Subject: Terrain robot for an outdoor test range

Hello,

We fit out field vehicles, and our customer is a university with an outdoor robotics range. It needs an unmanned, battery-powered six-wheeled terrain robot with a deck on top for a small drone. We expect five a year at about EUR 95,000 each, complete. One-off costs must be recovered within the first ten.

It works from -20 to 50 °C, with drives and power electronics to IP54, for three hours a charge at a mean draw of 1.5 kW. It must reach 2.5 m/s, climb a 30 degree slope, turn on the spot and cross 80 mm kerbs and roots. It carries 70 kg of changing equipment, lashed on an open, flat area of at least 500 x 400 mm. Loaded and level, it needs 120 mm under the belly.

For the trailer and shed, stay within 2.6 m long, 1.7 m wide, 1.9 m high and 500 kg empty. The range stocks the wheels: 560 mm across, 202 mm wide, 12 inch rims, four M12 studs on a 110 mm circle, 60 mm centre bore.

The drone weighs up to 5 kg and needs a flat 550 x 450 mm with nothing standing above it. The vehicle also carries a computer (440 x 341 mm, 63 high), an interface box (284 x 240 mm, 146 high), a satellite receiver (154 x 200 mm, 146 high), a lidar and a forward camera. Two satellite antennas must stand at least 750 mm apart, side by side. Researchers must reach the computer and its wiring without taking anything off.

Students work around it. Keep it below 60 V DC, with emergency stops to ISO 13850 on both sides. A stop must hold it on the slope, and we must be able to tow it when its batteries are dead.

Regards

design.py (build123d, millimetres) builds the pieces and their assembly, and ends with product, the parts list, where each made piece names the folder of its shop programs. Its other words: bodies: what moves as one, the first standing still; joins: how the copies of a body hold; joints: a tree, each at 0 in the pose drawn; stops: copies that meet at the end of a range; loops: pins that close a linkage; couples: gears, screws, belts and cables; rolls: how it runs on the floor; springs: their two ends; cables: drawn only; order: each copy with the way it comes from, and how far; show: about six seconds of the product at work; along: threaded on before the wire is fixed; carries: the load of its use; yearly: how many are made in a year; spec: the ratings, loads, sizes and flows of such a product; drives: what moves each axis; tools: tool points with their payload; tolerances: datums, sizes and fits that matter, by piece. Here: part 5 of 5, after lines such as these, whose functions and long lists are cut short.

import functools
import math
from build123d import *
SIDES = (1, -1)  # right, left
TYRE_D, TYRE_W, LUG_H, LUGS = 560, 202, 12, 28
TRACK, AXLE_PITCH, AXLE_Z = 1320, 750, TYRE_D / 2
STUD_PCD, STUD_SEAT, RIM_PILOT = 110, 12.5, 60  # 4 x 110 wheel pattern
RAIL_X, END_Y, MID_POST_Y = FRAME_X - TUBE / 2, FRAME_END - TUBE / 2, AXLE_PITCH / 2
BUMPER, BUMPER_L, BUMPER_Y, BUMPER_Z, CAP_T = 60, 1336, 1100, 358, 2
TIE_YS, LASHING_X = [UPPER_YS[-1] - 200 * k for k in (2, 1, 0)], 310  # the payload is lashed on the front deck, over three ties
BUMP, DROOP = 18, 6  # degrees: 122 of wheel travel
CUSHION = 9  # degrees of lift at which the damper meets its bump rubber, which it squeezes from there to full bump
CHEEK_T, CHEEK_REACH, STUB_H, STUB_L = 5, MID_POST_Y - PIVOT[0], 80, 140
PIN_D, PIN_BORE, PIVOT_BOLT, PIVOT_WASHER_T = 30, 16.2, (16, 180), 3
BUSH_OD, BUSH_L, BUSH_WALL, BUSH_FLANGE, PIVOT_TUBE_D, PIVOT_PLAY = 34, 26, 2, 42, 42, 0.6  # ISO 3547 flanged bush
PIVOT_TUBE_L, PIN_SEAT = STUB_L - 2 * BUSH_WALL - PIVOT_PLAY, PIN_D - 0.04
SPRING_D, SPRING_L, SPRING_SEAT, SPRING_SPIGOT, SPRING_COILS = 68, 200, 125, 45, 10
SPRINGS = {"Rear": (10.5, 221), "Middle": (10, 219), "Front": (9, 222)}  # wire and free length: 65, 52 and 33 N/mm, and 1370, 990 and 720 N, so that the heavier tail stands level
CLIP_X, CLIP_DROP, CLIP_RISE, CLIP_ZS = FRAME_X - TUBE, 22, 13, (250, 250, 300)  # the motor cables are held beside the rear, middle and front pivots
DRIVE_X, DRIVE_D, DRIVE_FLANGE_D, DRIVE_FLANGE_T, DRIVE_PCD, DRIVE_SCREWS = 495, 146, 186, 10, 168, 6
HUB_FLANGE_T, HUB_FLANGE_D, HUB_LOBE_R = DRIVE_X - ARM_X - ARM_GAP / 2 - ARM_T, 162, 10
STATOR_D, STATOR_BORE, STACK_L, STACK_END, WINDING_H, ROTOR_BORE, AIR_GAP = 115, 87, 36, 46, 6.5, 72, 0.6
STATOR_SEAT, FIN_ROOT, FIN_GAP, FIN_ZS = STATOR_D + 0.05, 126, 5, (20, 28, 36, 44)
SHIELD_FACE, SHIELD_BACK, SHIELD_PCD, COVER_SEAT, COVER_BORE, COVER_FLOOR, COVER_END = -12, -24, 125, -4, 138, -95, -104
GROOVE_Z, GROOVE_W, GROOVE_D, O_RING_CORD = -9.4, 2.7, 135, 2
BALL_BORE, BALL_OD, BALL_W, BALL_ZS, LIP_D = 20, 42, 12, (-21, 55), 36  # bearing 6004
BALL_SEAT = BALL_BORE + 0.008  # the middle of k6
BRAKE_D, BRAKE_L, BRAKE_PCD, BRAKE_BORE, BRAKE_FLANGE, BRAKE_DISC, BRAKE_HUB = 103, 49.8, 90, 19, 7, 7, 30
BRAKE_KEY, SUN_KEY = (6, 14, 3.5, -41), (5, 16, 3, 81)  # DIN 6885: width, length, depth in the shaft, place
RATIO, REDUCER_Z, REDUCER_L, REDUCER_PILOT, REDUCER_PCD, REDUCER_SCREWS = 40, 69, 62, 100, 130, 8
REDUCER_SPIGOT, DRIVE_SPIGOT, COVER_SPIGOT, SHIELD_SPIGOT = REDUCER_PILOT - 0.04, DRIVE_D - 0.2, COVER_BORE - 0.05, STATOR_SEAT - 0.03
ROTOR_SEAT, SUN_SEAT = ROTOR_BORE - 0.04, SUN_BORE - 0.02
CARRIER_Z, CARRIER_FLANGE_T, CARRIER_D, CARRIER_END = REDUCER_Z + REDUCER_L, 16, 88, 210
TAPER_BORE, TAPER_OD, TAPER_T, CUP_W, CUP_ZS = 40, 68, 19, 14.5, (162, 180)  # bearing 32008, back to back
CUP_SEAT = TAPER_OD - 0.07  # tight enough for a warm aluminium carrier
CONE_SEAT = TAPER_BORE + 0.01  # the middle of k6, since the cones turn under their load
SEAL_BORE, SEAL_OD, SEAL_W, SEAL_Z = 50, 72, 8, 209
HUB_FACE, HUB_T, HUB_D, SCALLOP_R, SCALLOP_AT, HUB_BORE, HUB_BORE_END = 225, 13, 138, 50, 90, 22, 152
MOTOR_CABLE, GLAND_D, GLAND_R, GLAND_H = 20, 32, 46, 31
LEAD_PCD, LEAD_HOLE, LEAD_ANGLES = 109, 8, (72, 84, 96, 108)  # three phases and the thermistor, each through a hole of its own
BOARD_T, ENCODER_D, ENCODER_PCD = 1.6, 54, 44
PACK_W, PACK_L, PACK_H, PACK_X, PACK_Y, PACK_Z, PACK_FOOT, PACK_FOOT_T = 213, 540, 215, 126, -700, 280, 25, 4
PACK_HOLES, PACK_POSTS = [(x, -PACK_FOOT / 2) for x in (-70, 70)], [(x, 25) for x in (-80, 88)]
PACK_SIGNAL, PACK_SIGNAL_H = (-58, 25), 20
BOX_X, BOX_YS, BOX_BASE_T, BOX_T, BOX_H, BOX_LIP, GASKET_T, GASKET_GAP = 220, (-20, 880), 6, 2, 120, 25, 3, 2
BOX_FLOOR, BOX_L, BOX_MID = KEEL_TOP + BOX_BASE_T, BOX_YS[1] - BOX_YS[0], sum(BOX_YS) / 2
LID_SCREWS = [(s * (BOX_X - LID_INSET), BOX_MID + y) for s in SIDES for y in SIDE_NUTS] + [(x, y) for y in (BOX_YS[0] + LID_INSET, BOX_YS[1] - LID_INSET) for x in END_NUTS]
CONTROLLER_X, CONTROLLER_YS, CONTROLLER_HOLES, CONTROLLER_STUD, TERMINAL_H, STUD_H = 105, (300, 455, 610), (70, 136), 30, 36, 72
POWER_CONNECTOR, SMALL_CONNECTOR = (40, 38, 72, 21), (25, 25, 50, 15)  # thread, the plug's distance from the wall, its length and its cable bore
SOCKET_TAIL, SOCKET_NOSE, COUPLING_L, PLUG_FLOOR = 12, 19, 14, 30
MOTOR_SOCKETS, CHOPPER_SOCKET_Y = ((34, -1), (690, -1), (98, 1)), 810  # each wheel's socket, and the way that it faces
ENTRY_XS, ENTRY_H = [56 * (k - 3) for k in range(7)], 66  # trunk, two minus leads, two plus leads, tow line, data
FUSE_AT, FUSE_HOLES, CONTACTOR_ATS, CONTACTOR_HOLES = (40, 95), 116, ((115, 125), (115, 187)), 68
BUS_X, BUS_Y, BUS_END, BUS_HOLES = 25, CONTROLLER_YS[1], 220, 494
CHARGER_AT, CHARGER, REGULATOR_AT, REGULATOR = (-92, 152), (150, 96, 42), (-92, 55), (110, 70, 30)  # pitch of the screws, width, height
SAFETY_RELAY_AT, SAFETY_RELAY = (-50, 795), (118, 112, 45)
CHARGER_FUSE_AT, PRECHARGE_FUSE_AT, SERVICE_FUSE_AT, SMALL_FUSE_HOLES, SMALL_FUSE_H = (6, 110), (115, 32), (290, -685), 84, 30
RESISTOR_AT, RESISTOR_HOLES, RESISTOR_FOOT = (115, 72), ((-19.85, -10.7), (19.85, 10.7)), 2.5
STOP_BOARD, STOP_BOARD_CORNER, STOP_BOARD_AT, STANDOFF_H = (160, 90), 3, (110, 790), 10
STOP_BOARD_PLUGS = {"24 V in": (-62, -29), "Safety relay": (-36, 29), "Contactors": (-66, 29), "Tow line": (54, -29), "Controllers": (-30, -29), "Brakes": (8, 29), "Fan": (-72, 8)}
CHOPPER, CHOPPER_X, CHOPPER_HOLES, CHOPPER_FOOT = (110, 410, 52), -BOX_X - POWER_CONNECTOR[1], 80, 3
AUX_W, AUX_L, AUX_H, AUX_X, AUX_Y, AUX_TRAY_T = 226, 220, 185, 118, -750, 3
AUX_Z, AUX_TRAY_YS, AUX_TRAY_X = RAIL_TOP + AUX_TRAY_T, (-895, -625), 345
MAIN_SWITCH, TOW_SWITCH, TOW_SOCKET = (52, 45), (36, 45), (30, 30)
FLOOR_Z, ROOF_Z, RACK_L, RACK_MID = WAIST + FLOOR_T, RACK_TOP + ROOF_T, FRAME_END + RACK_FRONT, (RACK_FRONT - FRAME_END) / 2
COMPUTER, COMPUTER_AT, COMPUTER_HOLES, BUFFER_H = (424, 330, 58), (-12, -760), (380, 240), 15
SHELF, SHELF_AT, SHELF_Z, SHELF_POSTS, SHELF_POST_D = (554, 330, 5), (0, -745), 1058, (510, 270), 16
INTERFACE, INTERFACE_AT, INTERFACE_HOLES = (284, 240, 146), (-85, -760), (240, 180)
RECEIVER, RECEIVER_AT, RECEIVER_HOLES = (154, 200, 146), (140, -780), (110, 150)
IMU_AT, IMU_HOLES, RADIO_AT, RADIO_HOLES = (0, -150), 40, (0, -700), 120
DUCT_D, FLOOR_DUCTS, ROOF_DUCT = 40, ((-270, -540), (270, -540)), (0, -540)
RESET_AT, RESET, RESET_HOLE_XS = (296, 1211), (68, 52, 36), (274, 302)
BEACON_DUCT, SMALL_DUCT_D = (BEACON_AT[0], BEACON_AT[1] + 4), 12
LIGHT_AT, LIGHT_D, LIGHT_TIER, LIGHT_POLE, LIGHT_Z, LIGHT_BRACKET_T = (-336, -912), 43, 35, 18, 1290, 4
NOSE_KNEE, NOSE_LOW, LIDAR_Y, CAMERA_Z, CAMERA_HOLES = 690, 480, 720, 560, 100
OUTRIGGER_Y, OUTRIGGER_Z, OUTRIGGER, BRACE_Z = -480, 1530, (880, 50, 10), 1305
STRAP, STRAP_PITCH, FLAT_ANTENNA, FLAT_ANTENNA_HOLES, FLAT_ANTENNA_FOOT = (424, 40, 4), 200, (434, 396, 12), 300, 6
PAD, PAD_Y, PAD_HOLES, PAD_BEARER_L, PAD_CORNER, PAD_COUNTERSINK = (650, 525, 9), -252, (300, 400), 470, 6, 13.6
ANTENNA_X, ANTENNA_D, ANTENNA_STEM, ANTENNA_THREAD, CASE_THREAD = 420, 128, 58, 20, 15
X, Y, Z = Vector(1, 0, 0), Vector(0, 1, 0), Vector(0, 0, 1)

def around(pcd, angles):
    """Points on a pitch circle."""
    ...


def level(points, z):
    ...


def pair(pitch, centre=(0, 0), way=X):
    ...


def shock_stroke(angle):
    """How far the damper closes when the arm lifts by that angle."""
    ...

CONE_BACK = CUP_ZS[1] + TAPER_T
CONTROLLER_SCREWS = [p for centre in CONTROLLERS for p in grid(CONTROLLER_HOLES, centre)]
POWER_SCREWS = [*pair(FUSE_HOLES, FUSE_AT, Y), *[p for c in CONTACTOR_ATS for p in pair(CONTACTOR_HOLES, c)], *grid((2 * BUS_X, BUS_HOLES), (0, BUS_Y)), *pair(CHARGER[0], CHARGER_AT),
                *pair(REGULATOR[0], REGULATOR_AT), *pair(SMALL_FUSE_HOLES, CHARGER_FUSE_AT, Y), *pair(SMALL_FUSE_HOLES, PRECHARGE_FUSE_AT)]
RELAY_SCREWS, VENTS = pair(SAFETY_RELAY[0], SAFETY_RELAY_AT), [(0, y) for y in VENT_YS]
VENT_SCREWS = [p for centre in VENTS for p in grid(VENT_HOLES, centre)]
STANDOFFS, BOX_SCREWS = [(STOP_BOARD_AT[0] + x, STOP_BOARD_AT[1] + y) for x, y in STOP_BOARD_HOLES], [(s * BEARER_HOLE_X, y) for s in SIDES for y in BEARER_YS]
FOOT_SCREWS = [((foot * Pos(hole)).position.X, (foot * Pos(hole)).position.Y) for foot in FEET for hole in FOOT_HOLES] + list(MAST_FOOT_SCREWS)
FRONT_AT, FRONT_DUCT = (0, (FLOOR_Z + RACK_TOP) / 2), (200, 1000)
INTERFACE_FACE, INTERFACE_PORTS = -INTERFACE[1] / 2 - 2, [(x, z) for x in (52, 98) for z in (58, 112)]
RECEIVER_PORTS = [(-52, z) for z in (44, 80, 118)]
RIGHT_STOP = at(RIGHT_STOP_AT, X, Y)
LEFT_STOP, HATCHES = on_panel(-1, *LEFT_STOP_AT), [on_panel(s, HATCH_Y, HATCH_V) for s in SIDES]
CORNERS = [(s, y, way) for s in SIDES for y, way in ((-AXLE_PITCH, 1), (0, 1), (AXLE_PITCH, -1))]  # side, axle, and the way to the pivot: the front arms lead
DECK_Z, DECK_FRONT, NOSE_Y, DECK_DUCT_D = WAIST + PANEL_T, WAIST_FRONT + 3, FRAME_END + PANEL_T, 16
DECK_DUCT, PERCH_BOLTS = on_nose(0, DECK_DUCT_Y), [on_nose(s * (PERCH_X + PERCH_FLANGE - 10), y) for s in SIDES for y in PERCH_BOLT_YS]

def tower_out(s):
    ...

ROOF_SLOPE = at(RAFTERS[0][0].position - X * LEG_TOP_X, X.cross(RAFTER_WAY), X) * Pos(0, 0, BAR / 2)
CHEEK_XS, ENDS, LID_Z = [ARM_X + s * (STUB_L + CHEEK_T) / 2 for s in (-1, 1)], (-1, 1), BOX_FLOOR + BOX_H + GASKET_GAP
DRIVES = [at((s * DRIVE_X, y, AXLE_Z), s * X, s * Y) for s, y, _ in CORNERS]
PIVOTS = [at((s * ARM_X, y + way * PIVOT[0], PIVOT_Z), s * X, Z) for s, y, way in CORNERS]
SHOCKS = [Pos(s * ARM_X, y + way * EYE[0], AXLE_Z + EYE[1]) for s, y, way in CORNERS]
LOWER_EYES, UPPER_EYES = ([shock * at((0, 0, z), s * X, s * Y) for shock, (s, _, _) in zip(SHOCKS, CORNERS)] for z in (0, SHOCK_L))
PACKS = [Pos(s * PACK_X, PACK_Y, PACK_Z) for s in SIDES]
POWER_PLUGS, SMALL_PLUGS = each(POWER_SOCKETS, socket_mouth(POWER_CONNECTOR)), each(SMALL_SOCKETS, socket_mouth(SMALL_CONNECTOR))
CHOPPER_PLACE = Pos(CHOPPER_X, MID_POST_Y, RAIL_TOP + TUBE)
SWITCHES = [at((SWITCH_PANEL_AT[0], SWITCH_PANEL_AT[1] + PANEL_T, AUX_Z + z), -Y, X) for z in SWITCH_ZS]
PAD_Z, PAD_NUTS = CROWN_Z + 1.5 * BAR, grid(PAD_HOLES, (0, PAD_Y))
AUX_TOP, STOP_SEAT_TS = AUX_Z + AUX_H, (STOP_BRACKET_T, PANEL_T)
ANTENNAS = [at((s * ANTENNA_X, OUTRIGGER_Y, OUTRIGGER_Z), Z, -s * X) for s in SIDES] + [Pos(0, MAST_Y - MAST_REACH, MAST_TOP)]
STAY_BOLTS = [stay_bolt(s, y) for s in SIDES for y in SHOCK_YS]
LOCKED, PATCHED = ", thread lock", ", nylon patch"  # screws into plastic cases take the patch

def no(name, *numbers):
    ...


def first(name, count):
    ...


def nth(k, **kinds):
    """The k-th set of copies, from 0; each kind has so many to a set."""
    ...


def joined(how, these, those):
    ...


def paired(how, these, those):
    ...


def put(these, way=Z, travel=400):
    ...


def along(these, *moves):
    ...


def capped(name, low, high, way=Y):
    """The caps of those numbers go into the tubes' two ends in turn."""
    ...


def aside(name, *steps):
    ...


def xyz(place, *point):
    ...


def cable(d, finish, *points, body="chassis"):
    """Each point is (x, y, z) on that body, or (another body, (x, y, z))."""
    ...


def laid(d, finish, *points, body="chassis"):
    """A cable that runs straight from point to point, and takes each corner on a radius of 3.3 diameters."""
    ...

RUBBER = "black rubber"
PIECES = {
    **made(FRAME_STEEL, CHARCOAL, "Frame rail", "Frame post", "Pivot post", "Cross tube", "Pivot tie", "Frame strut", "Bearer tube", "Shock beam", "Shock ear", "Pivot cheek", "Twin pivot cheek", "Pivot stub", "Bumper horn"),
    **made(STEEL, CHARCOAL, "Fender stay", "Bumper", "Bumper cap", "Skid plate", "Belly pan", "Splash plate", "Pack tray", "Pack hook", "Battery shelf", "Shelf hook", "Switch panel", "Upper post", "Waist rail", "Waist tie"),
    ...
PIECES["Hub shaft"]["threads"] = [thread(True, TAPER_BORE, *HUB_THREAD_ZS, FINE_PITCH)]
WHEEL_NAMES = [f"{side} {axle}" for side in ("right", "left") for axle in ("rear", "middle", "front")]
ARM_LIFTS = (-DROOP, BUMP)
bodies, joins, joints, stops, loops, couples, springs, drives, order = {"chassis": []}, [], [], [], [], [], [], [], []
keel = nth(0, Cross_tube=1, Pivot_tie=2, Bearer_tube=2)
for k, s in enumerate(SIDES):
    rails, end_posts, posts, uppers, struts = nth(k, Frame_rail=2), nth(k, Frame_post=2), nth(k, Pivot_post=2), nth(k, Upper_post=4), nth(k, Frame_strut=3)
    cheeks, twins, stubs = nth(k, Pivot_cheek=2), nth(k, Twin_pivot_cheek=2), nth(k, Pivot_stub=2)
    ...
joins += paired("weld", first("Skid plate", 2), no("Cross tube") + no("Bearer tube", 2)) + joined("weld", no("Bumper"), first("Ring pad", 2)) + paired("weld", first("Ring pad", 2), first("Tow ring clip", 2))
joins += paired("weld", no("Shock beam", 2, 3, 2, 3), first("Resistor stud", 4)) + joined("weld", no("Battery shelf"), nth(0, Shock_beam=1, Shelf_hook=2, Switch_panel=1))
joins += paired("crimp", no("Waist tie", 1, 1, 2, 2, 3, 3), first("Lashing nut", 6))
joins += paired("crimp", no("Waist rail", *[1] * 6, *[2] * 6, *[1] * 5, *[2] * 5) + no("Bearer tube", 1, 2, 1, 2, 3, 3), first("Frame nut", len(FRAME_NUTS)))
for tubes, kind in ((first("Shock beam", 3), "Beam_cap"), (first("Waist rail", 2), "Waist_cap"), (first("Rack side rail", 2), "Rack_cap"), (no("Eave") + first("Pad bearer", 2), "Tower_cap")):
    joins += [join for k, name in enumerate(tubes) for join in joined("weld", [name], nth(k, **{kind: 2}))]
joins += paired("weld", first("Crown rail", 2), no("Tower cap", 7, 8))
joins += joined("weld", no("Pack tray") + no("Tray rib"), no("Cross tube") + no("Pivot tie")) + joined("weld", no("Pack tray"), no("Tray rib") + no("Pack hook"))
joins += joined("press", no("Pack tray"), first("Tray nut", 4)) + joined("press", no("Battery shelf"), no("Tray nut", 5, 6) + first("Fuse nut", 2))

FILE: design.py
order += [aside("tray", put(no("Pack tray")), put(first("Tray nut", 4), -Z, 20), put(no("Tray rib"), -Z, 100), put(no("Pack hook"))),
          aside("battery shelf", put(no("Battery shelf")), put(no("Tray nut", 5, 6) + first("Fuse nut", 2), -Z, 20), put(nth(0, Shelf_hook=2, Switch_panel=1))),
          put(no("Frame rail", 1)), put(keel, -X, 100), put(no("Frame rail", 3), -X, 100), put(first("Belly pan", 2), -Z, 150), put(["@tray"]), put(nth(0, Frame_post=4, Pivot_post=4)),
          *[along(nth(k, Clip_stud=3), (-s * 30, 0, 0), (0, 0, 500)) for k, s in enumerate(SIDES)],
          put(no("Frame rail", 2, 4)), put(no("Cross tube", 2) + no("Bearer tube", 3)), *capped("Rail cap", 1, 4), put(no("Rail cap", 5, 6), Y),
          *[put(nth(k, Frame_strut=3), s * X) for k, s in enumerate(SIDES)]]
for k, s in enumerate(SIDES):
    order += [put(no("Pivot cheek", 2 * k + 1) + no("Twin pivot cheek", 2 * k + 1), s * X), put(nth(k, Pivot_stub=2), s * X), put(no("Pivot cheek", 2 * k + 2) + no("Twin pivot cheek", 2 * k + 2) + nth(k, Splash_plate=1), s * X)]
for k, e in enumerate(ENDS):
    order += [put(nth(k, Bumper_horn=2), e * Y), put(nth(k, Bumper=1), e * Y), *[put([cap], s * X) for cap, s in zip(nth(k, Bumper_cap=2), SIDES)], put(nth(k, Skid_plate=1), (0, e, -1))]
order += [put(first("Ring pad", 2), -Y), put(first("Tow ring", 2) + first("Tow ring clip", 2), -Y), put(first("Shock beam", 3)), put(["@battery shelf"]), *capped("Beam cap", 1, 6, X), put(first("Resistor stud", 4)),
          put(first("Shock ear", 12), -Z, 700), put(first("Fender stay", 6)), put(first("Upper post", 8)), put(first("Waist rail", 2)), *capped("Waist cap", 1, 4), put(first("Waist tie", 3)),
          *[put(nth(k, Frame_nut=6), s * X, 500) for k, s in enumerate(SIDES)], put(no("Frame nut", *range(13, 23)) + first("Lashing nut", 6), Z, 50), along(no("Frame nut", 23, 24, 25, 26), (0, 0, 250), (0, 1300, 0)),
          put(no("Frame nut", 27, 28), Y, 300), put(first("Rail plug", 2), -Y)]

# The six corners
for k, (name, (s, y, way)) in enumerate(zip(WHEEL_NAMES, CORNERS)):
    own = lambda kind, count=1: no(kind, *range(k * count + 1, (k + 1) * count + 1))
    arm, wheel, rotor, damper, rod = (f"{name} {part}" for part in ("arm", "wheel", "rotor", "damper", "rod"))
    out, hub, pivot, low, top = s * X, xyz(DRIVES[k]), xyz(PIVOTS[k]), xyz(LOWER_EYES[k]), xyz(UPPER_EYES[k])
    plates, webs, bushes = own("Arm plate", 2)[::s * way], own("Arm top web") + own("Arm bottom web"), own("Pivot bush", 2)
    spring, washers = no(f"{list(SPRINGS)[k % 3]} coil spring", k // 3 + 1), own("Pivot washer", 2)
    inners, outers, cups, cones = own("Rotor bearing inner ring", 2), own("Rotor bearing outer ring", 2), own("Hub bearing cup", 2), own("Hub bearing cone", 2)
    drive_screws, shield_screws, encoder_screws = own("Drive screw" + LOCKED, DRIVE_SCREWS), own("Shield screw" + LOCKED, 3), own("Encoder screw" + LOCKED, 3)
    reducer_screws, brake_screws, cover_screws, o_rings = own("Reducer screw" + LOCKED, REDUCER_SCREWS), own("Brake screw" + LOCKED, 3), own("Cover screw" + LOCKED, 3), own("Reducer O-ring", 2)
    bodies[arm] = plates + webs + bushes + outers + cups + drive_screws + shield_screws + encoder_screws + reducer_screws + brake_screws + cover_screws + o_rings + own("Cover O-ring") + nth(
        k, Arm_end_plate=1, Hub_flange=1, Hub_tube=1, Pivot_tube=1, Lower_eye_sleeve=1, Lower_shock_bolt=1, Lower_shock_nut=1, Motor_housing=1, Motor_stator=1, Stator_windings=1, Wave_washer=1, End_shield=1, Brake_body=1,
        Encoder_board=1, Brake_cover=1, Motor_gland=1, Reducer_case=1, Bearing_carrier=1, Hub_seal=1, Cover_seal_washer=3)
    bodies[wheel] = cones + nth(k, Reducer_output=1, Hub_shaft=1, Hub_tab_washer=1, Hub_nut=1, Wheel_stud=4, Wheel_nut=4, Rim=1, Tyre=1)
    bodies[rotor] = inners + nth(k, Rotor_shaft=1, Motor_rotor=1, Brake_key=1, Sun_key=1, Brake_disc=1, Encoder_magnet=1, Reducer_sun=1)
    bodies[damper], bodies[rod] = nth(k, Damper_body=1, Preload_collar=1, Lock_collar=1), nth(k, Damper_rod=1, Bump_rubber=1) + spring
    joins += joined("weld", plates, webs + nth(k, Arm_end_plate=1, Hub_tube=1, Pivot_tube=1)) + joined("weld", own("Hub flange"), plates[:1] + own("Hub tube"))
    joins += joined("weld", no("Shock beam", k % 3 + 1), own("Shock ear", 2)) + joined("weld", webs, own("Pivot tube")) + joined("press", own("Pivot tube"), bushes)
    joins += joined("glue", own("Motor housing"), own("Motor stator")) + joined("glue", own("Rotor shaft"), nth(k, Motor_rotor=1, Encoder_magnet=1)) + joined("press", own("Rotor shaft"), inners)
    joins += joined("press", own("Bearing carrier"), cups + own("Hub seal")) + joined("press", own("Hub shaft"), cones + own("Wheel stud", 4))
    joins += joined("rests", spring, own("Damper rod"))  # the spring is preloaded between the rod's seat and the collar at every lift
    strokes = [round(shock_stroke(a), 2) for a in ARM_LIFTS]
    joints += [{"name": arm, "type": "hinge", "on": "chassis", "moves": arm, "at": pivot, "axis": [-way, 0, 0], "range": list(ARM_LIFTS), "holds_by": "load"},  # the spring balances the wheel's load
               {"name": wheel, "type": "hinge", "on": arm, "moves": wheel, "at": hub, "axis": [-1, 0, 0]},
               {"name": rotor, "type": "hinge", "on": arm, "moves": rotor, "at": hub, "axis": [-1, 0, 0]},
               {"name": damper, "type": "hinge", "on": "chassis", "moves": damper, "at": top, "axis": [way, 0, 0], "range": [-2, 5]},  # it has no stops of its own: the arm swings it by 5 degrees
               {"name": rod, "type": "slide", "on": damper, "moves": rod, "at": top, "axis": [0, 0, 1], "range": strokes}]
    loops += [{"between": [rod, arm], "at": low, "axis": [1, 0, 0]}]
    stops += [{"joint": joint, "at": end, "between": own(stop) + own("Damper body")} for lift, stop in ((-DROOP, "Damper rod"), (CUSHION, "Bump rubber")) for joint, end in ((arm, lift), (rod, round(shock_stroke(lift), 2)))]
    couples += [{"follows": rotor, "drive": wheel, "ratio": RATIO, "between": nth(k, Reducer_sun=1, Reducer_output=1), "unit": True}]
    springs += [{"copy": spring[0], "from": [rod, xyz(SHOCKS[k], 0, 0, SPRING_SEAT)], "to": [damper, xyz(SHOCKS[k], 0, 0, SPRING_SEAT + SPRING_L)]}]
    drives += [{"joint": wheel, "by": nth(k, Motor_stator=1, Motor_rotor=1), "rated": 200, "peak": 320, "speed": 600, "brake": True}]  # 0.09 N m an ampere, and a tenth lost in the gears
    order += [
        aside(f"{name} spindle", put(own("Hub shaft")), put(own("Wheel stud", 4), -out, 150)),
        aside(f"{name} hub", put(own("Bearing carrier")), put(cups[1:] + cones[1:], out, 60), put(own("Hub seal"), out, 40), put([f"@{name} spindle"], out, 150), put(cups[:1] + cones[:1], -out, 100), put(own("Hub tab washer"), -out, 80),
              put(own("Hub nut"), -out, 80), put(o_rings[1:], -out, 60)),
        aside(f"{name} armature", put(own("Rotor shaft")), put(own("Motor rotor"), out, 120), put(inners[:1] + outers[:1], -out, 100), put(inners[1:] + outers[1:], out, 80),
              put(nth(k, Brake_key=1, Sun_key=1), Z, 60), put(own("Encoder magnet"), -out, 20)),
        aside(f"{name} cover", put(own("Brake cover")), put(own("Encoder board"), out, 120), put(encoder_screws, out, 120), put(own("Motor gland"), -out, 30)),
        aside(f"{name} drive", put(own("Motor housing")), put(nth(k, Motor_stator=1, Stator_windings=1), -out, 100), put([f"@{name} armature"], -out, 150), put(own("Wave washer"), -out, 100),
              put(own("End shield"), -out, 100), put(shield_screws, -out, 100), put(nth(k, Brake_body=1, Brake_disc=1), -out, 100), put(brake_screws, -out, 100), put(own("Cover O-ring"), -out, 120),
              put([f"@{name} cover"], -out, 120), put(own("Cover seal washer", 3), -out, 50), put(cover_screws, -out, 150), put(o_rings[:1], out, 60),
              put(nth(k, Reducer_case=1, Reducer_sun=1, Reducer_output=1), out, 60), put([f"@{name} hub"], out, 60), put(reducer_screws, out, 200)),
        aside(f"{name} swing arm", put(plates[1:]), put(webs, out, 100), put(plates[:1], out, 100), put(own("Arm end plate"), -way * Y, 50), put(own("Hub tube"), out, 120), put(own("Hub flange"), out, 120),
              put(own("Pivot tube"), out, 200), put(bushes[:1], out, 60), put(bushes[1:], -out, 60), put(own("Pivot pin"), out, 200)),
        aside(f"{name} coil-over", put(nth(k, Damper_body=1, Damper_rod=1, Bump_rubber=1, Lower_eye_sleeve=1, Upper_eye_sleeve=1)), put(spring, Z, 300), put(own("Preload collar"), Z, 100), put(own("Lock collar"), Z, 100)),
        along([f"@{name} swing arm"], (0, -way * 10, 0), (0, 0, -500)), put(washers[:1], out, 400), put(own("Pivot bolt"), out, 400),
        *[along(these, (-s * 90, 0, 0), (0, 0, 250), (0, 1700, 0)) for these in (washers[1:], own("Pivot nut"))], along([f"@{name} coil-over"], (0, way * 25, 0), (0, way * 45, 45), (s * 400, 0, 0)),
        put(nth(k, Lower_shock_bolt=1, Upper_shock_bolt=1), out, 300), along(own("Lower shock nut"), (-s * 25, 0, 0), (0, 0, -400)), along(own("Upper shock nut"), (-s * 25, 0, 0), (0, 0, -30), (0, 60, 0), (s * 400, 0, 0)),
        put([f"@{name} drive"], out, 400), put(drive_screws, out, 300)]

# Drive box: TIG welded, fitted out on the bench, wired to its wall sockets and closed, then slid in over the front bumper and plugged up
sides, ends = no("Drive box right side") + no("Drive box left side"), no("Drive box rear") + no("Drive box front")
wall_nuts = [first("Lid nut", 8), no("Lid nut", *range(9, 17)), no("Lid nut", 17, 18), no("Lid nut", 19, 20)]
joins += joined("weld", no("Drive box base"), sides + ends) + joined("weld", sides, ends) + [join for wall, held in zip(sides + ends, wall_nuts) for join in joined("press", [wall], held)]
order += [*[aside(wall[:-2], put([wall]), put(held, Z, 20)) for wall, held in zip(sides + ends, wall_nuts)],
          aside("lid", put(no("Drive box lid")), put(no("Filter fan") + no("Exhaust vent"), Z, 100), put(first("Vent screw" + PATCHED, len(VENT_SCREWS)), -Z, 50)),
          aside("drive box", put(no("Drive box base")), *[put([f"@{wall[:-2]}"], way, 200) for wall, way in zip(sides + ends, (Z, Z, -Y, Y))],
                *[step for wall_sockets, held, way in ((first("Power socket", 3), first("Power socket nut", 3), X), (no("Power socket", 4, 5, 6) + no("Chopper socket"), no("Power socket nut", 4, 5, 6, 7), -X),
                                                       (nth(0, Battery_socket=4, Harness_socket=3), first("Small socket nut", 7), -Y))
                  for step in (put(wall_sockets, way, 120), along(held, way * -40, (0, 0, 150)))],
                put(nth(0, Motor_controller=6, Main_fuse=1, Charger_fuse=1, Precharge_fuse=1, Precharge_resistor=1, Contactor=2, Fuse_bar=1, Bus_bar=1, Converter=1, Regulator=1, Safety_relay=1)
                    + first("Board standoff" + LOCKED, len(STANDOFFS)), Z, 150),
                put(first("Base screw" + LOCKED, len(CONTROLLER_SCREWS + POWER_SCREWS)) + first("Resistor screw" + LOCKED, 2) + first("Relay screw" + PATCHED, 2), Z, 150), put(no("Stop board"), Z, 150), put(first("Board screw" + LOCKED, len(STANDOFFS)), Z, 150),
                put(no("Drive box gasket"), Z, 50), put(["@lid"], Z, 50), put(first("Lid seal washer", len(LID_SCREWS)), Z, 100), put(first("Lid screw" + LOCKED, len(LID_SCREWS)), Z, 100)),
          along(["@drive box"], (0, 0, 200), (0, 1300, 0)), along(first("Drive box screw" + LOCKED, 4), (0, 0, 220), (0, 1300, 0)),
          *[along(no("Power plug", k + 1, k + 4), (0, (COUPLING_L + 4) * way, 0), (0, 0, 220), (0, 1400, 0)) for k, (_, way) in enumerate(MOTOR_SOCKETS)],
          along(nth(0, Chopper_plug=1, Battery_plug=4, Harness_plug=3), (0, 0, 180), (0, 1300, 0)),
          *[along(nth(k, **{kind: 3}), (-s * 40, 0, 0), (0, 0, 250), (0, 1600, 0)) for k, s in enumerate(SIDES) for kind in ("Cable_clip", "Clip_nut")],
          along(no("Braking resistor"), (0, 0, 40), (0, 1100, 0)), put(first("Resistor nut", 4))]

# Batteries
joins += paired("press", first("Battery pack", 2), first("Service plug", 2))  # the plug also has its maker's latch
order += [*[along(these, (0, 50, 0), (0, 0, 400)) for these in (no("Tow socket"), nth(0, Tow_switch=1, Tow_switch_key=1), nth(0, Main_switch=1, Main_switch_key=1))],
          along(first("Switch nut", 3), (0, -42, 0), (0, 0, 400)),
          along(first("Battery pack", 2) + first("Pack display", 2), (0, -PACK_FOOT, 0), (0, 0, 110), (0, -1100, 0)), along(first("Pack screw" + LOCKED, 4), (0, 0, 20), (0, -30, 0), (0, 0, 100), (0, -500, 0)),
          along(first("Service plug", 2), (0, 0, 20), (0, -600, 0)), put(no("Battery retainer") + no("Service fuse")), put(first("Retainer screw" + LOCKED, 2) + first("Fuse screw" + LOCKED, 2)),
          put(first("Service battery", 2)), put(first("Hold-down rod", 2)), along(no("Hold-down nut", 3, 4), (0, 0, -65), (0, -500, 0)),
          put(no("Hold-down bar")), put(first("Hold-down nut", 2)), put(first("Battery flap", 2)), put(first("Flap screw" + LOCKED, 4))]

# Rack and tower: TIG welded, coated, and wired on the bench
uprights, side_rails, cross_rails = first("Rack upright", 6), first("Rack side rail", 2), no("Rack rear rail") + first("Rack cross rail", 2)
feet, front_legs, rafters, crown_rails, ties = first("Tower foot", 4), no("Right front leg") + no("Left front leg"), first("Rafter", 2), first("Crown rail", 2), first("Crown tie", 2)
hangers, straps, bearers, unit_screws = first("Outrigger hanger", 2), first("Antenna strap", 2), first("Pad bearer", 2), first("Unit screw" + PATCHED, 12)
joins += joined("weld", no("Rack floor"), first("Rack sill", 3) + uprights) + joined("weld", side_rails[:1], uprights[:3]) + joined("weld", side_rails[1:], uprights[3:]) + joined("weld", side_rails, cross_rails + no("Rack roof"))
joins += joined("weld", no("Rack front"), uprights[2::3] + cross_rails[2:]) + joined("crimp", cross_rails[:1], no("Rivet nut", 7, 8, 9, 10))
joins += [join for k in (0, 1) for join in joined("crimp", side_rails[k:k + 1], nth(k, Rivet_nut=3)) + joined("crimp", bearers[k:k + 1], no("Rivet nut", 13 - 2 * k, 14 - 2 * k))]
joins += paired("weld", feet[::2], first("Rear leg", 2)) + paired("weld", feet[1::2], front_legs) + joined("weld", no("Eave"), first("Rear leg", 2) + rafters) + joined("weld", no("Tower brace"), front_legs)
joins += paired("weld", crown_rails * 3, rafters + front_legs + hangers) + joined("weld", ties, crown_rails + bearers) + joined("weld", no("Outrigger"), hangers) + joined("weld", rafters, straps)
joins += paired("press", no("Rack floor") * 2 + nth(0, Rack_roof=1, Rack_front=1, Stop_bracket=1, Left_side_panel=1) + no("Rack roof"), first("Duct grommet", 4) + first("Small grommet", 3))
joins += joined("weld", no("Mast foot"), no("Antenna mast")) + paired("weld", crown_rails + hangers, first("Crown gusset", 2) * 2) + joined("sew", no("Side curtain"), no("Curtain strap"))
slope, lean = Plane(ROOF_SLOPE).z_dir, tower_out(1)
order += [aside("curtain", put(no("Side curtain")), put(no("Curtain strap"), lean)),
          aside("tower", put(feet), put(first("Rear leg", 2) + front_legs), put(no("Eave")), put(no("Tower brace"), Y), put(crown_rails), put(rafters), put(ties), put(hangers, -Z, 500), put(no("Outrigger"), -Z),
                *[put(nth(k, Crown_gusset=1), s * X) for k, s in enumerate(SIDES)],
                put(straps, slope), put(bearers), *capped("Tower cap", 1, 2, X), *capped("Tower cap", 3, 6), put(no("Tower cap", 7, 8), Y), put(no("Rivet nut", 11, 12, 13, 14)), put(no("Flat antenna"), slope), put(first("Flat antenna screw" + PATCHED, 4), -slope, 500),
                put(no("Rear curtain"), -Z), put(no("Canvas stud", 1, 2), Y, 1000), put(["@curtain"], X), put(no("Canvas stud", 3, 4, 5), lean), put(no("Disc antenna", 1, 2)),
                put(no("Antenna screw" + PATCHED, 1, 2), -Z), put(no("Landing pad")), put(first("Pad screw" + LOCKED, 4))),
          aside("computer", put(no("Computer")), put(first("Rubber mount", 4), -Z, 30)),
          aside("shelf", put(no("Instrument shelf")), put(first("Shelf post", 4), -Z, 30), put(no("Post screw" + LOCKED, 5, 6, 7, 8), Z, 30), put(no("Interface case") + no("Interface panel"), Z, 30),
                put(no("Navigation receiver"), Z, 200), put(unit_screws[:8], -Z, 150)),
          aside("right stop", put(no("Stop bracket")), put(nth(0, Stop_button_base=1, Stop_button_lid=1, Stop_button_switch=1, Stop_button_head=1), X, 50), put(no("Stop button screw" + PATCHED, 1, 2) + no("Small grommet"), -X, 300)),
          aside("mast", put(no("Mast foot")), put(no("Antenna mast"), Z, 100)),
          aside("rack", put(no("Rack floor")), put(first("Rack sill", 3), -Z, 50), put(uprights), put(side_rails), *capped("Rack cap", 1, 4), put(cross_rails), put(no("Rack roof")), put(no("Rack front"), Y, 50),
                put(no("Rivet nut", 1, 2, 3), X, 100), put(no("Rivet nut", 4, 5, 6), -X, 100), put(no("Rivet nut", 7, 8, 9, 10), -Y, 50),
                along(no("Duct grommet", 1, 2), (0, 0, 20), (0, -500, 0)), put(no("Duct grommet", 3), Z, 30), put(no("Duct grommet", 4), Y, 30), along(no("Small grommet", 3), (0, 0, -60), (0, -400, 0)),
                put(no("Radio") + no("Beacon base") + no("Beacon lens"), Z, 100), along(unit_screws[10:] + first("Beacon screw" + PATCHED, 2), (0, 0, -60), (0, -400, 0)), put(["@tower"], Z, 200),
                put(["@mast"], -Y, 300), put(first("Mast screw" + LOCKED, 2), -Y, 200), along(first("Tower screw" + LOCKED, len(FOOT_SCREWS)), (0, 0, -60), (0, -1000, 0)), along(no("Inertial unit"), (0, 0, 20), (0, -900, 0)),
                put(["@computer"], -Y), put(["@shelf"], -Y), put(unit_screws[8:10] + first("Mount screw" + LOCKED, 4) + first("Post screw" + LOCKED, 4), -Z, 80),
                put(["@right stop"], Y, 150), put(no("Bracket screw", 1, 2), Y, 150), along(no("Bracket nut", 1, 2), (0, -60, 0), (300, 0, 0)),
                put(no("Disc antenna", 3), Z, 300), along(no("Antenna screw" + PATCHED, 3), (0, 0, -30), (0, -150, 0)),
                put(no("Reset box") + no("Reset button"), -Y, 200), put(first("Reset box screw" + PATCHED, 2), -Y, 200)),
          put(["@rack"], Z, 200), *[along(nth(k, **{"Rack screw" + LOCKED: 3}), (0, 0, 30), (s * 400, 0, 0)) for k, s in enumerate(SIDES)]]

# Bodywork and wheels
joins += joined("press", no("Nose panel"), nth(0, Deck_grommet=1, Camera_grommet=1)) + joined("press", no("Lidar perch"), no("Lidar pin"))
slope = Plane(DECK_DUCT).z_dir
order += [aside("scanner", put(no("Lidar perch")), put(no("Lidar pin"), -Z), put(no("Lidar scanner"), Z, 50), put(no("Lidar screw" + LOCKED), -Z)),
          aside("nose", put(no("Nose panel")), put(no("Deck grommet"), slope), put(["@scanner"], slope), put(first("Perch screw", 4), slope), put(first("Perch nut", 4), -slope, 700), put(no("Camera"), Y, 50),
                put(first("Camera screw" + LOCKED, 2) + no("Camera grommet"), -Y, 1100)),
          along(["@nose"], (0, 12, 12), (0, 1300, 0)), put(first("Nose screw" + LOCKED, 4) + first("Lashing eye bolt" + LOCKED, 6), Z, 900), put(no("Nose screw" + LOCKED, 5, 6), Y)]
for k, (side, s) in enumerate(zip(("Right", "Left"), SIDES)):
    face, slope = Plane(HATCHES[k]).z_dir, Plane(STAY_BOLTS[3 * k]).z_dir
    left = [put(no("Light bracket"), -X, 100), put(no("Bracket screw", 3, 4), -X, 100), put(no("Bracket nut", 3, 4), X, 50), put(no("Stack light base") + no("Green light") + no("White light") + no("Red light"), Z, 100),
            put(no("Stack light screw" + PATCHED), -Z, 20), put(nth(1, Stop_button_base=1, Stop_button_lid=1, Stop_button_switch=1, Stop_button_head=1), face, 100), put(no("Stop button screw" + PATCHED, 3, 4) + no("Small grommet", 2), -face, 50)]
    eyes, pins, latches, catches = nth(k, Hatch_eye=4), nth(k, Hatch_pin=2), nth(k, Hatch_latch=2), nth(k, Hatch_catch=2)  # the panel's and the hatch's eyes take turns
    joins += joined("weld", no(f"{side} fender"), nth(k, Wheel_hoods=1)) + joined("press", no(f"{side} side panel"), catches) + joined("weld", no(f"{side} side panel"), eyes[::2])
    joins += joined("weld", nth(k, Hatch=1), eyes[1::2]) + paired("press", eyes[::2], pins) + joined("press", nth(k, Hatch=1), latches) + paired("press", latches, catches)  # a quarter turn locks each latch
    order += [aside(f"{side} hatch", put(nth(k, Hatch=1)), put(eyes[1::2] + latches, face, 60)),
              aside(f"{side} panel", put(no(f"{side} side panel")), put(catches, -face, 60), put(eyes[::2], face, 60), put([f"@{side} hatch"], face, 60),
                    *[put([pin], s * e * Y, 100) for pin, e in zip(pins, ENDS)], *left * k),
              along([f"@{side} panel"], (s * 20, 0, 0), (0, 0, 20), (s * 500, 0, 0)), put(nth(k, **{"Panel screw" + LOCKED: 3}), s * X, 500),
              aside(f"{side} wing", put(no(f"{side} fender")), put(nth(k, Wheel_hoods=1), s * X, 200)), along([f"@{side} wing"], (s * 70, 0, 70), (s * 500, 0, 0)), put(nth(k, **{"Fender screw" + LOCKED: 6}), s * X, 500),
              put(nth(k, Stay_screw=3), slope, 600), along(nth(k, Stay_nut=3), slope * -20, (0, 80, 0), (s * 50, 0, -250), (s * 400, 0, 0)),
              put(nth(k, Rim=3, Tyre=3), s * X, 300), put(nth(k, Wheel_nut=12), s * X, 100)]

# 51.2 V, 270 A: two packs of 150 A in parallel (leads 35 mm2), service plugs, 325 A fuse, two 350 A contactors in series (links 70 mm2), fuse bar, six controllers (60 A fuses, 10 mm2), minus bar.
# A controller gives its motor 62 A lasting and 100 A at peak, and is set to draw 45 A at most: full rated torque up to 2.5 m/s, peak torque up to 1.5 m/s. The packs lower that limit over the CAN bus when they must.
# Braking is set to 16 A a controller. When the packs are full or frozen, the chopper (100 A fuse, 16 mm2) burns those 96 A in its resistor; no motor's plug fits its socket.
# The resistor's NC thermal switch lies in one channel of the stop loop, so that the contactors cut off a chopper that has failed shut.
# The precharge resistor (2 A fuse) bridges only the second contactor, which closes once the controllers report a charged bus; with the first one open the bus is dead.
# 24 V, 20 A: two service batteries in series, 40 A fuse, main switch. The converter (20 A fuse) charges them from ahead of the contactors, and runs only while the main switch's auxiliary contact is shut.
# The interface box fuses that rail out to computer, receiver, radio, inertial unit, lidar, camera, lights and the regulator, which holds 24.0 V, 9 A for stop board, safety relay, brakes, fan and the controllers' logic.
# Each motor cable, 20 across, has three screened phases of 10 mm2 and seven screened pairs: brake (1 A), thermistor, 5 V, and the encoder's A, B, index and absolute angle as RS-422.
# It is crimped to the motor's own 6 mm2 PTFE leads under the brake cover, and ends in a keyed plug on the outside of the drive box. Controllers, packs and computer share a terminated CAN bus.
# Both stop buttons, the radio's stop and the tow switch are in series in two NC channels to the safety relay, which resets only on a press and release, and only if both contactors' mirror contacts show them open.
# Its four outputs feed the first contactor and the second (3 A fuse), the right brakes and the left brakes (3.1 A and a 5 A fuse a side); only its NC signal contact leaves the box. A stop cuts the drives and drops the brakes.
# The tow switch lifts all brakes with no controller, reset or main switch: from the service batteries at 1, from an outside 24 V at the tow socket at 2. At 0 it ties the tow line, a cable of its own, to minus.
# The harness is tied to the frame every 200; only the motor cables' clips are drawn, and a branch of a many-cored cable ends where it joins the trunk
GREY_LEAD, RED_LEAD, WHITE_LEAD = "#4a4f52 rubber", "#6e2a26 rubber", "#d9dcdc rubber"
cables = []
side_z, entry_z, stud_z, board_z, tail_x, tail_y = BOX_FLOOR + TERMINAL_H, BOX_FLOOR + ENTRY_H, BOX_FLOOR + STUD_H, BOX_FLOOR + STANDOFF_H + BOARD_T, BOX_X - SOCKET_TAIL, BOX_YS[0] + SOCKET_TAIL
for k, (name, (s, y, way)) in enumerate(zip(WHEEL_NAMES, CORNERS)):
    arm, inside, socket_y, to = f"{name} arm", lambda *points: [xyz(DRIVES[k], *p) for p in points], MOTOR_SOCKETS[k % 3][0], CONTROLLER_YS[(k + 1) % 3]
    held = [(s * (CLIP_X - CLIP_RISE), y + way * (MID_POST_Y + d), CLIP_ZS[k % 3] - CLIP_DROP) for d in (-45, 30)]
    cables += [laid(MOTOR_CABLE, RUBBER, *[(arm, p) for p in inside((0, GLAND_R, COVER_FLOOR - 1), (0, GLAND_R, COVER_END - GLAND_H - 72))], (arm, (s * (CLIP_X - 42), y + way * 170, AXLE_Z + GLAND_R)),
                    *held, xyz(POWER_PLUGS[k], 0, 0, POWER_CONNECTOR[2] + 24), xyz(POWER_PLUGS[k], 0, 0, PLUG_FLOOR)),
               laid(3, RED_LEAD, *inside((4, GLAND_R - 5, COVER_FLOOR - 1), (10, GLAND_R - 8, SHIELD_BACK - BRAKE_L)), body=arm),
               laid(3, GREY_LEAD, *inside((0, GLAND_R - 4, COVER_FLOOR - 1), (0, GLAND_R - 9, COVER_FLOOR + 6), (0, ENCODER_D / 2 - 3, COVER_FLOOR + BOARD_T + 1.5)), body=arm)]
    for d, (u, v) in zip((5, 5, 5, 3), around(LEAD_PCD, LEAD_ANGLES)):
        cables += [laid(d, RUBBER, *inside((0.45 * u, GLAND_R + 2, COVER_FLOOR - 1), (u, v, SHIELD_BACK - BRAKE_L - 6), (u, v, SHIELD_FACE + 6), (0.94 * u, 0.94 * v, STACK_END - STACK_L - WINDING_H)), body=arm)]
    over = [(tail_x - 24, socket_y + 52, 34), (tail_x - 24, to - 60, 34)] * (k % 3 == 0)  # the rear wheel's leads pass over the front wheel's
    run = [(tail_x, socket_y, 0), (tail_x - 24, socket_y, 0), *over, (tail_x - 24, to, 0), (CONTROLLER_X + 54, to, 0)]
    cables += [laid(6.5, lead, *[(s * x, v, side_z + z + dz) for x, v, z in run]) for lead, dz in ((RUBBER, -12), (RUBBER, -4), (RUBBER, 4), (GREY_LEAD, 12))]
    cables += [laid(6.5, lead, (pole * BUS_X, tap, stud_z), (s * (CONTROLLER_X - CONTROLLER_STUD), to + pole * s * CONTROLLER_STUD, stud_z))
               for lead, pole, tap in ((RED_LEAD, 1, to + s * CONTROLLER_STUD), (RUBBER, -1, to))]

fuse_in, fuse_out = level(pair(70, FUSE_AT, Y), stud_z)
(first_in, first_out), (second_out, second_in) = [level(pair(28, centre), stud_z) for centre in CONTACTOR_ATS]
bus, entry = lambda pole, end: (pole * BUS_X, BUS_Y + end * BUS_END, stud_z), lambda k, dx=0: [(ENTRY_XS[k] + dx, tail_y + d, entry_z) for d in (0, 24)]
plug = lambda use: (STOP_BOARD_AT[0] + STOP_BOARD_PLUGS[use][0] + 2.5, STOP_BOARD_AT[1] + STOP_BOARD_PLUGS[use][1], board_z + 6)
fused, relay = lambda place, z, end: (place[0], place[1] + 15 * end, z + SMALL_FUSE_H), lambda x, y: (SAFETY_RELAY_AT[0] + x, SAFETY_RELAY_AT[1] + y, BOX_FLOOR + SAFETY_RELAY[2])
down, up = lambda p, rise: [(*p[:2], stud_z + rise), p], lambda p, rise: [p, (*p[:2], stud_z + rise)]
(cx, cy), (gx, gy), precharge, resistor = CHARGER_AT, REGULATOR_AT, level(pair(30, PRECHARGE_FUSE_AT), BOX_FLOOR + SMALL_FUSE_H), level(pair(72, RESISTOR_AT), BOX_FLOOR + 7)
for k, (s, (x, y), lead) in enumerate([(s, post, lead) for post, lead in zip(PACK_POSTS, (RUBBER, RED_LEAD)) for s in (-1, 1)], 1):
    x, y, top, socket = s * PACK_X + x, PACK_Y + y, PACK_Z + PACK_H, xyz(SMALL_PLUGS[k], 0, 0, PLUG_FLOOR)
    z, stud = (top + 28, fuse_in) if lead == RED_LEAD else (top + 12, bus(-1, -1))
    cables += [laid(12, lead, (x, y, top + 20), (x, y, top + 100), (x, -330, z), (*socket[:2], z), socket), laid(12, lead, *entry(k), stud)]
coils = [(x, y - 20, stud_z - 16) for x, y in CONTACTOR_ATS]
mirrors, chopper_plug = [(x, y + 20, stud_z - 16) for x, y in CONTACTOR_ATS], xyz(POWER_PLUGS[6], 0, 0, PLUG_FLOOR)

cables += [*[laid(16, RED_LEAD, *link) for link in ((fuse_out, first_in), (first_out, second_in), (second_out, bus(1, -1)))],
           laid(6.5, RED_LEAD, fuse_out, *down(fused(CHARGER_FUSE_AT, BOX_FLOOR, 1), 0)),
           laid(4, RED_LEAD, fused(CHARGER_FUSE_AT, BOX_FLOOR, -1), (cx + 66, cy - 38, side_z - 6)), laid(4, RUBBER, bus(-1, -1), (cx + 34, cy + 76, stud_z - 6), (cx + 34, cy + 48, side_z - 6)),
           laid(6.5, RED_LEAD, first_out, (155, 95, stud_z), (150, PRECHARGE_FUSE_AT[1], stud_z - 12), precharge[1]),
           laid(3, RED_LEAD, precharge[0], (66, 45, side_z - 8), (66, RESISTOR_AT[1], BOX_FLOOR + 7), resistor[0]),
           laid(3, RED_LEAD, resistor[1], (166, RESISTOR_AT[1], BOX_FLOOR + 7), (156, 204, side_z), (140, 200, stud_z), second_out),
           laid(6, GREY_LEAD, *entry(0, 6), (cx - 64, cy - 70, entry_z), (cx - 50, cy - 48, side_z - 4)), laid(6, GREY_LEAD, entry(0)[0], (gx - 38, gy - 35, side_z - 14)),
           laid(6, GREY_LEAD, *up((gx + 28, gy, side_z + 4), 22), (0, 250, stud_z + 22), *down(plug("24 V in"), 22)),
           laid(7, GREY_LEAD, *entry(0, -6), (-170, 110, stud_z + 30), *down(relay(-35, -40), 30)), laid(7, GREY_LEAD, *up(relay(35, 40), 12), *down(plug("Safety relay"), 12)),
           laid(6, RED_LEAD, *entry(5), (150, 70, stud_z + 30), *down(plug("Tow line"), 30)),
           *[laid(4, GREY_LEAD, *up(coil, rise), (70, 280, stud_z + rise), *down(plug("Contactors"), rise)) for coil, rise in zip(coils, (36, 30))],
           *[laid(4, GREY_LEAD, *up(mirror, rise), (-50, 280, stud_z + rise), *down(relay(x, -40), rise)) for mirror, rise, x in zip(mirrors, (42, 16), (-10, 10))],
           *[laid(6, GREY_LEAD, (s * CONTROLLER_X, a + 60, side_z), (s * CONTROLLER_X, b - 60, side_z)) for s in SIDES for a, b in zip(CONTROLLER_YS, CONTROLLER_YS[1:])],
           *[laid(6, GREY_LEAD, (s * CONTROLLER_X, CONTROLLER_YS[2] + 60, side_z), (s * CONTROLLER_X, 715, stud_z - 10), *down(plug("Controllers"), -10)) for s in SIDES],
           laid(3, GREY_LEAD, (*VENTS[0], LID_Z + BOX_T), *down(plug("Fan"), 0)),
           *[laid(4, RED_LEAD, (s * tail_x, y - 14, side_z), (s * 194, y - 14, side_z), (s * 194, y - 14, stud_z + rise), (s * 194, 850, stud_z + rise), *down(plug("Brakes"), rise))
             for s in SIDES for (y, _), rise in zip(MOTOR_SOCKETS, (36, 24, 30))],
           *[laid(8, lead, bus(pole, 1), (pole * BUS_X - 20, 700 + 6 * pole, stud_z + 4), (6 * pole - 150, 720 + 6 * pole, stud_z + 4), (6 * pole - 150, CHOPPER_SOCKET_Y + 6 * pole, side_z), (-tail_x, CHOPPER_SOCKET_Y + 6 * pole, side_z))
             for lead, pole in ((RED_LEAD, 1), (RUBBER, -1))],
           laid(MOTOR_CABLE, RUBBER, chopper_plug, xyz(CHOPPER_PLACE, 0, CHOPPER_SOCKET_Y - MID_POST_Y, 28), xyz(CHOPPER_PLACE, 0, CHOPPER[1] / 2, 28)),
           laid(8, GREY_LEAD, entry(6)[0], (ENTRY_XS[6], 195, entry_z), (CONTROLLER_X + 30, CONTROLLER_YS[0] - 60, side_z))]
(lx, ly), (rx, ry), (ix, iy), ahead = *FLOOR_DUCTS, INTERFACE_AT, COMPUTER_AT[1] + COMPUTER[1] / 2
back, port = iy + INTERFACE[1] / 2, lambda k: (ix + INTERFACE_PORTS[k][0], iy + INTERFACE_FACE - 8, SHELF_Z + INTERFACE_PORTS[k][1])
aerial, coax = lambda k: xyz(ANTENNAS[k], 30, 0, ANTENNA_STEM - 24), lambda k: (RECEIVER_AT[0] + RECEIVER_PORTS[k][0], RECEIVER_AT[1] - RECEIVER[1] / 2 - 8, SHELF_Z + RECEIVER_PORTS[k][1])
trunk, tow_line, data = [xyz(SMALL_PLUGS[k], 0, 0, PLUG_FLOOR) for k in (0, 5, 6)]
behind = lambda k, x, *ds: [xyz(SWITCHES[k], x, 0, -(MAIN_SWITCH, TOW_SWITCH, TOW_SOCKET)[k][1] - d) for d in ds]
cables += [
    laid(14, RUBBER, trunk, (*trunk[:2], 470), (lx, -300, 700), (lx, ly, 830), (lx, ly, 1095), (-205, back, 1095)),
    laid(8, GREY_LEAD, data, (*data[:2], 560), (rx, -300, 700), (rx + 8, ry, 830), (rx + 8, ry, 990), (170, ahead + 30, 990), (170, ahead, 990)),
    laid(12, GREY_LEAD, tow_line, (*tow_line[:2], 580), (310, -480, 766), *behind(1, 7, 0)),
    *[laid(5, RUBBER, xyz(pack, *PACK_SIGNAL, PACK_H + PACK_SIGNAL_H), xyz(pack, *PACK_SIGNAL, PACK_H + 80), xyz(pack, PACK_SIGNAL[0], 400, PACK_H + 45), (*data[:2], 540)) for pack in PACKS],
    cable(8, RUBBER, (75 - AUX_X, AUX_Y + 80, AUX_TOP + 14), (0, AUX_Y + 80, AUX_TOP + 26), (AUX_X - 75, AUX_Y + 80, AUX_TOP + 14)),
    laid(8, RED_LEAD, (AUX_X + 75, AUX_Y + 80, AUX_TOP + 14), (SERVICE_FUSE_AT[0], AUX_Y + 80, AUX_TOP + 14), fused(SERVICE_FUSE_AT, AUX_Z, 1)),
    *[laid(d, RED_LEAD, fused(SERVICE_FUSE_AT, AUX_Z, -1), *behind(k, -11, reach, 0)) for k, d, reach in ((0, 8, 52), (1, 6, 30))], laid(5, GREY_LEAD, *behind(2, 0, 0, 34), *behind(1, -2, 19, 0)),
    laid(8, RED_LEAD, *behind(0, 11, 0, 110), (rx - 10, ry - 6, 840), (rx - 10, ry - 6, 1075), (40, back + 40, 1075), (40, back, 1075)),
    laid(8, RUBBER, (-AUX_X - 75, AUX_Y + 80, AUX_TOP + 14), (lx + 10, ly - 6, AUX_TOP + 14), (lx + 10, ly - 6, 1070), (-175, back + 40, 1070), (-175, back, 1070)),
    cable(8, RUBBER, (-100, back, 1080), (-100, back + 40, 1072), (-100, ahead + 50, 1025), (-100, ahead + 28, 992), (-100, ahead, 990)),
    cable(6, GREY_LEAD, (ix - INTERFACE[0] / 2, -862, 1112), *[(-270 + x, -860 + 2 * k, 1146 + z) for k, (x, z) in enumerate(around(68, range(270, -91, -45)))], (-308, -836, 1134),
          xyz(LEFT_STOP, 0, 0, -16), xyz(LEFT_STOP, 0, 0, 12)),  # with a coil of spare length
    cable(6, RUBBER, (0, back, 1110), (10, -560, 1105), (150, -300, 1010), (FRONT_DUCT[0] + 8, -60, FRONT_DUCT[1]), (FRONT_DUCT[0] + 8, 0, FRONT_DUCT[1]), (280, 35, 990), (360, 32, 1045), xyz(RIGHT_STOP, 0, 0, -20), xyz(RIGHT_STOP, 0, 0, 12)),
    cable(5, GREY_LEAD, (20, back, 1140), (40, back + 30, 1140), (200, -630, 1140), (265, -760, 1140), (285, -900, 1140), (RESET_AT[0], -948, 1160), (RESET_AT[0], -948, RESET_AT[1] - RESET[1] / 2)),
    cable(5, GREY_LEAD, (ix - INTERFACE[0] / 2, -860, 1130), (-265, -880, 1135), (-300, -945, 1170), (-330, -965, 1250), (LIGHT_AT[0], -952, LIGHT_Z + 4), (LIGHT_AT[0], LIGHT_AT[1] - 13, LIGHT_Z + 4)),
    cable(4, RUBBER, (*BEACON_DUCT, ROOF_Z + 4), (*BEACON_DUCT, 1230), (190, -880, 1218), (40, -850, 1220), (10, -840, SHELF_Z + INTERFACE[2])),
    cable(5, RUBBER, (40, ahead, 985), (35, -400, 960), (IMU_AT[0], IMU_AT[1] - 60, 956), (IMU_AT[0], IMU_AT[1] - 22.5, 956)),
    laid(6, RUBBER, (80, ahead, 978), (80, ry + 11, 978), (rx - 2, ry + 11, 978), (rx - 2, ry + 11, 890), (0, 400, 890), xyz(DECK_DUCT, 0, 0, -40), xyz(DECK_DUCT, 0, 0, 32), (0, LIDAR_Y - 51.5, 952)),
    laid(6, RUBBER, (110, ahead, 970), (110, ry - 24, 970), (rx + 2, ry - 11, 970), (rx + 2, ry - 11, 875), (150, -400, 875), (100, 330, 875), (0, 540, CAMERA_Z), (0, NOSE_Y, CAMERA_Z)),
    cable(6, RUBBER, (-20, back, 1170), (-15, -580, 1178), (ROOF_DUCT[0] - 8, ROOF_DUCT[1] - 6, 1222), (ROOF_DUCT[0] - 8, ROOF_DUCT[1] - 6, 1256), (-10, -590, 1278), (-10, RADIO_AT[1] + 55, 1266)),
    cable(5, RUBBER, (30, RADIO_AT[1] + 55, 1266), (30, -600, 1300), (20, -640, 1480), xyz(ROOF_SLOPE, 0, 40, -30), xyz(ROOF_SLOPE, 0, 40, STRAP[2] + FLAT_ANTENNA_FOOT)),
    *[cable(5, RUBBER, aerial(k), (s * 385, OUTRIGGER_Y, 1544), (s * 345, OUTRIGGER_Y, 1535), (s * 260, OUTRIGGER_Y - 10, 1535), (s * 205, OUTRIGGER_Y - 28, 1535), (s * 120, -530, 1490), (8, ROOF_DUCT[1] + 7 * s, 1300),
            (8, ROOF_DUCT[1] + 7 * s, 1215), (110 + 20 * s, -610, 1175), (120 + 20 * s, RECEIVER_AT[1] + RECEIVER[1] / 2, 1170)) for k, s in enumerate(SIDES)],
    cable(5, RUBBER, aerial(2), (42, -1022, 1505), (62, -1015, 1400), (104, -1000, 1260), (coax(2)[0], -965, 1190), (coax(2)[0], -920, coax(2)[2]), coax(2)),
    cable(7, WHITE_LEAD, (-80, RADIO_AT[1], 1262), (-170, -740, 1250), (-235, -850, 1248), (-250, -915, 1250), (-290, -955, 1248), (-315, -965, 1200), (-318, -965, 1120), (-290, -965, 990), (-266, -965, 840), (-258, -965, 710), (-209, -965, 574), (-125, -965, 520),
          (-45, -965, 552), (22, -965, 695), (42, -965, 890), (46, -960, 1050), (40, -930, 1088), (40, iy + INTERFACE_FACE, 1090)),
    cable(16, WHITE_LEAD, (-272, -965, 887), (-266, -965, 840), (-261, -965, 750)),  # its spiral wrap
    cable(7, "#2f77b5 rubber", coax(0), (coax(0)[0], -912, coax(0)[2]), (114, -935, 1072), (182, -930, 1058), (257, -920, 1082), (288, -860, 1134), (265, -790, 1160), (RECEIVER_AT[0] + RECEIVER[0] / 2, -770, 1160)),
    *[cable(8, GREY_LEAD, port(k), (port(k)[0] - 4, -915, port(k)[2]), (-110, -935, 1140 + 8 * k), (-240, -920, 1130 + 20 * k), (-292 + 14 * k, -850, 1100), (-290 + 14 * k, -800, 1010), (COMPUTER_AT[0] - COMPUTER[0] / 2, -770 + 30 * k, 985))
      for k in (0, 1)],
    *[cable(6, RUBBER, *[(s * AUX_X + x, AUX_Y - AUX_L / 2 - d, z) for x, d, z in ((-42, 0, 830), (-42, 4, 790), (-34, 5, 742), (0, 5, 724), (34, 5, 742), (42, 4, 790), (42, 0, 830))]) for s in SIDES],  # the batteries' rope handles
    laid(4, GREY_LEAD, *[(d - tail_x, CHOPPER_SOCKET_Y, side_z + 10) for d in (0, 40)], *down(relay(-35, 40), 0)),  # the thermal switch's pair, from the chopper's socket to the safety relay
]


def seats(face, *rounds, end=None):
    """A turned piece's fits as (diameter, z, size), from the face at that point; end is a point on a face that is held within 0.05 of it."""
    features = [{"at": [d / 2, 0, z], "size": size, "ra": 0.8} for d, z, size in rounds] + [{"at": end, "place": 0.05}] * (end is not None)
    return {"general": "ISO 2768-mK", "datums": [face, [rounds[0][0] / 2, 0, rounds[0][1]]], "features": features}


tolerances = {
    "Bearing carrier": seats([DRIVE_D / 2 - 4, 0, CARRIER_Z], *[(CUP_SEAT, z, "JS7") for z in (CUP_ZS[0] - 7, CUP_ZS[1] + 7)], (REDUCER_SPIGOT, CARRIER_Z - 1.2, "js7"), (SEAL_OD, CARRIER_END - 6, "H8")),
    "Hub shaft": seats([SEAL_BORE / 2 - 2.5, 0, CONE_BACK], (CONE_SEAT, CONE_BACK - 10, "js6"), (SEAL_BORE, CONE_BACK + 6, "h8"), (RIM_PILOT - 0.1, HUB_FACE + 4, "h9")),
    "Motor housing": seats([DRIVE_FLANGE_D / 2 - 2, 0, 0], (BALL_OD, BALL_ZS[1] + 6, "H7"), (STATOR_SEAT, STACK_END - STACK_L, "H7"), (REDUCER_SPIGOT, REDUCER_Z + 1.2, "js7"), (DRIVE_SPIGOT, COVER_SEAT / 2, "js9"),
                           (COVER_SPIGOT, COVER_SEAT - 1.3, "h8"), (GROOVE_D, GROOVE_Z + GROOVE_W / 2, "h9")),
    "End shield": seats([COVER_BORE / 2 - 3, 0, SHIELD_FACE], (BALL_OD, BALL_ZS[0] + 6, "H7"), (SHIELD_SPIGOT, SHIELD_FACE + 2, "js7")),
    "Brake cover": seats([DRIVE_D / 2 - 1.5, 0, COVER_SEAT], (COVER_BORE, GROOVE_Z, "H8")),
    "Rotor shaft": seats([BALL_BORE / 2 + 1, 0, BALL_ZS[1]], *[(BALL_SEAT, z + 6, "js6") for z in reversed(BALL_ZS)], (ROTOR_SEAT, STACK_END - 10, "js7"), (SUN_SEAT, SUN_KEY[3], "js7"), (BRAKE_BORE, BRAKE_KEY[3], "h7")),
    "Hub flange": seats([0, HUB_FLANGE_D / 2 - 4, 0], (DRIVE_D, -HUB_FLANGE_T / 2, "H9")),
    "Pivot tube": seats([PIVOT_TUBE_D / 2 - 1, 0, PIVOT_TUBE_L / 2], (BUSH_OD, PIVOT_TUBE_L / 2 - 10, "H7"), end=[PIVOT_TUBE_D / 2 - 1, 0, -PIVOT_TUBE_L / 2]),
    "Pivot pin": seats([PIN_D / 2 - 3, 0, STUB_L / 2], (PIN_SEAT, 0, "js7"), end=[PIN_D / 2 - 3, 0, -STUB_L / 2]),
}


def axle(k, angle):
    return {f"{WHEEL_NAMES[k]} arm": angle, f"{WHEEL_NAMES[k + 3]} arm": angle}


product = {
    "name": "Six-wheeled skid-steer terrain robot with a drone deck",
    "yearly": 5,
    "pieces": PIECES, "bodies": bodies, "joins": joins, "joints": joints, "stops": stops, "loops": loops, "couples": couples, "springs": springs, "drives": drives, "cables": cables, "order": order, "tolerances": tolerances,
    "rolls": {"along": [0, 1, 0], "wheels": [[f"{name} wheel", f"Tyre-{k + 1}"] for k, name in enumerate(WHEEL_NAMES)]},
    "tools": [{"on": "Nose panel-1", "at": [0, sum(TIE_YS[:2]) / 2, DECK_Z], "payload_kg": 70}],
    "carries": [{"on": ["Nose panel-1"], "newtons": 690}, {"on": ["Landing pad-1"], "newtons": 50}],
    "show": [{"move": {"roll": 500}, "seconds": 1.2}, {"move": {"roll": 800, **axle(2, BUMP - 1)}, "seconds": 0.8}, {"move": {"roll": 1200, **axle(2, 0), **axle(1, BUMP - 1)}, "seconds": 0.8},
             {"move": {"roll": 1600, **axle(1, 0), **axle(0, BUMP - 1)}, "seconds": 0.8}, {"move": {"roll": 1900, **axle(0, 0)}, "seconds": 0.8},
             {"move": {f"{name} wheel": s * 270 for name, (s, _, _) in zip(WHEEL_NAMES, CORNERS)}, "seconds": 1.6}],
    "spec": {"grams": 430000, "size": [2 * BUMPER_Y + BUMPER, TRACK + TYRE_W, PAD_Z + PAD[2]], "volts": 51.2, "watts": 1500, "run_hours": 3, "ip": 54, "use": "vehicle, outdoor", "celsius": [-20, 50],
             "mates": [["Hub shaft-1", "PCD 110"]]},
}
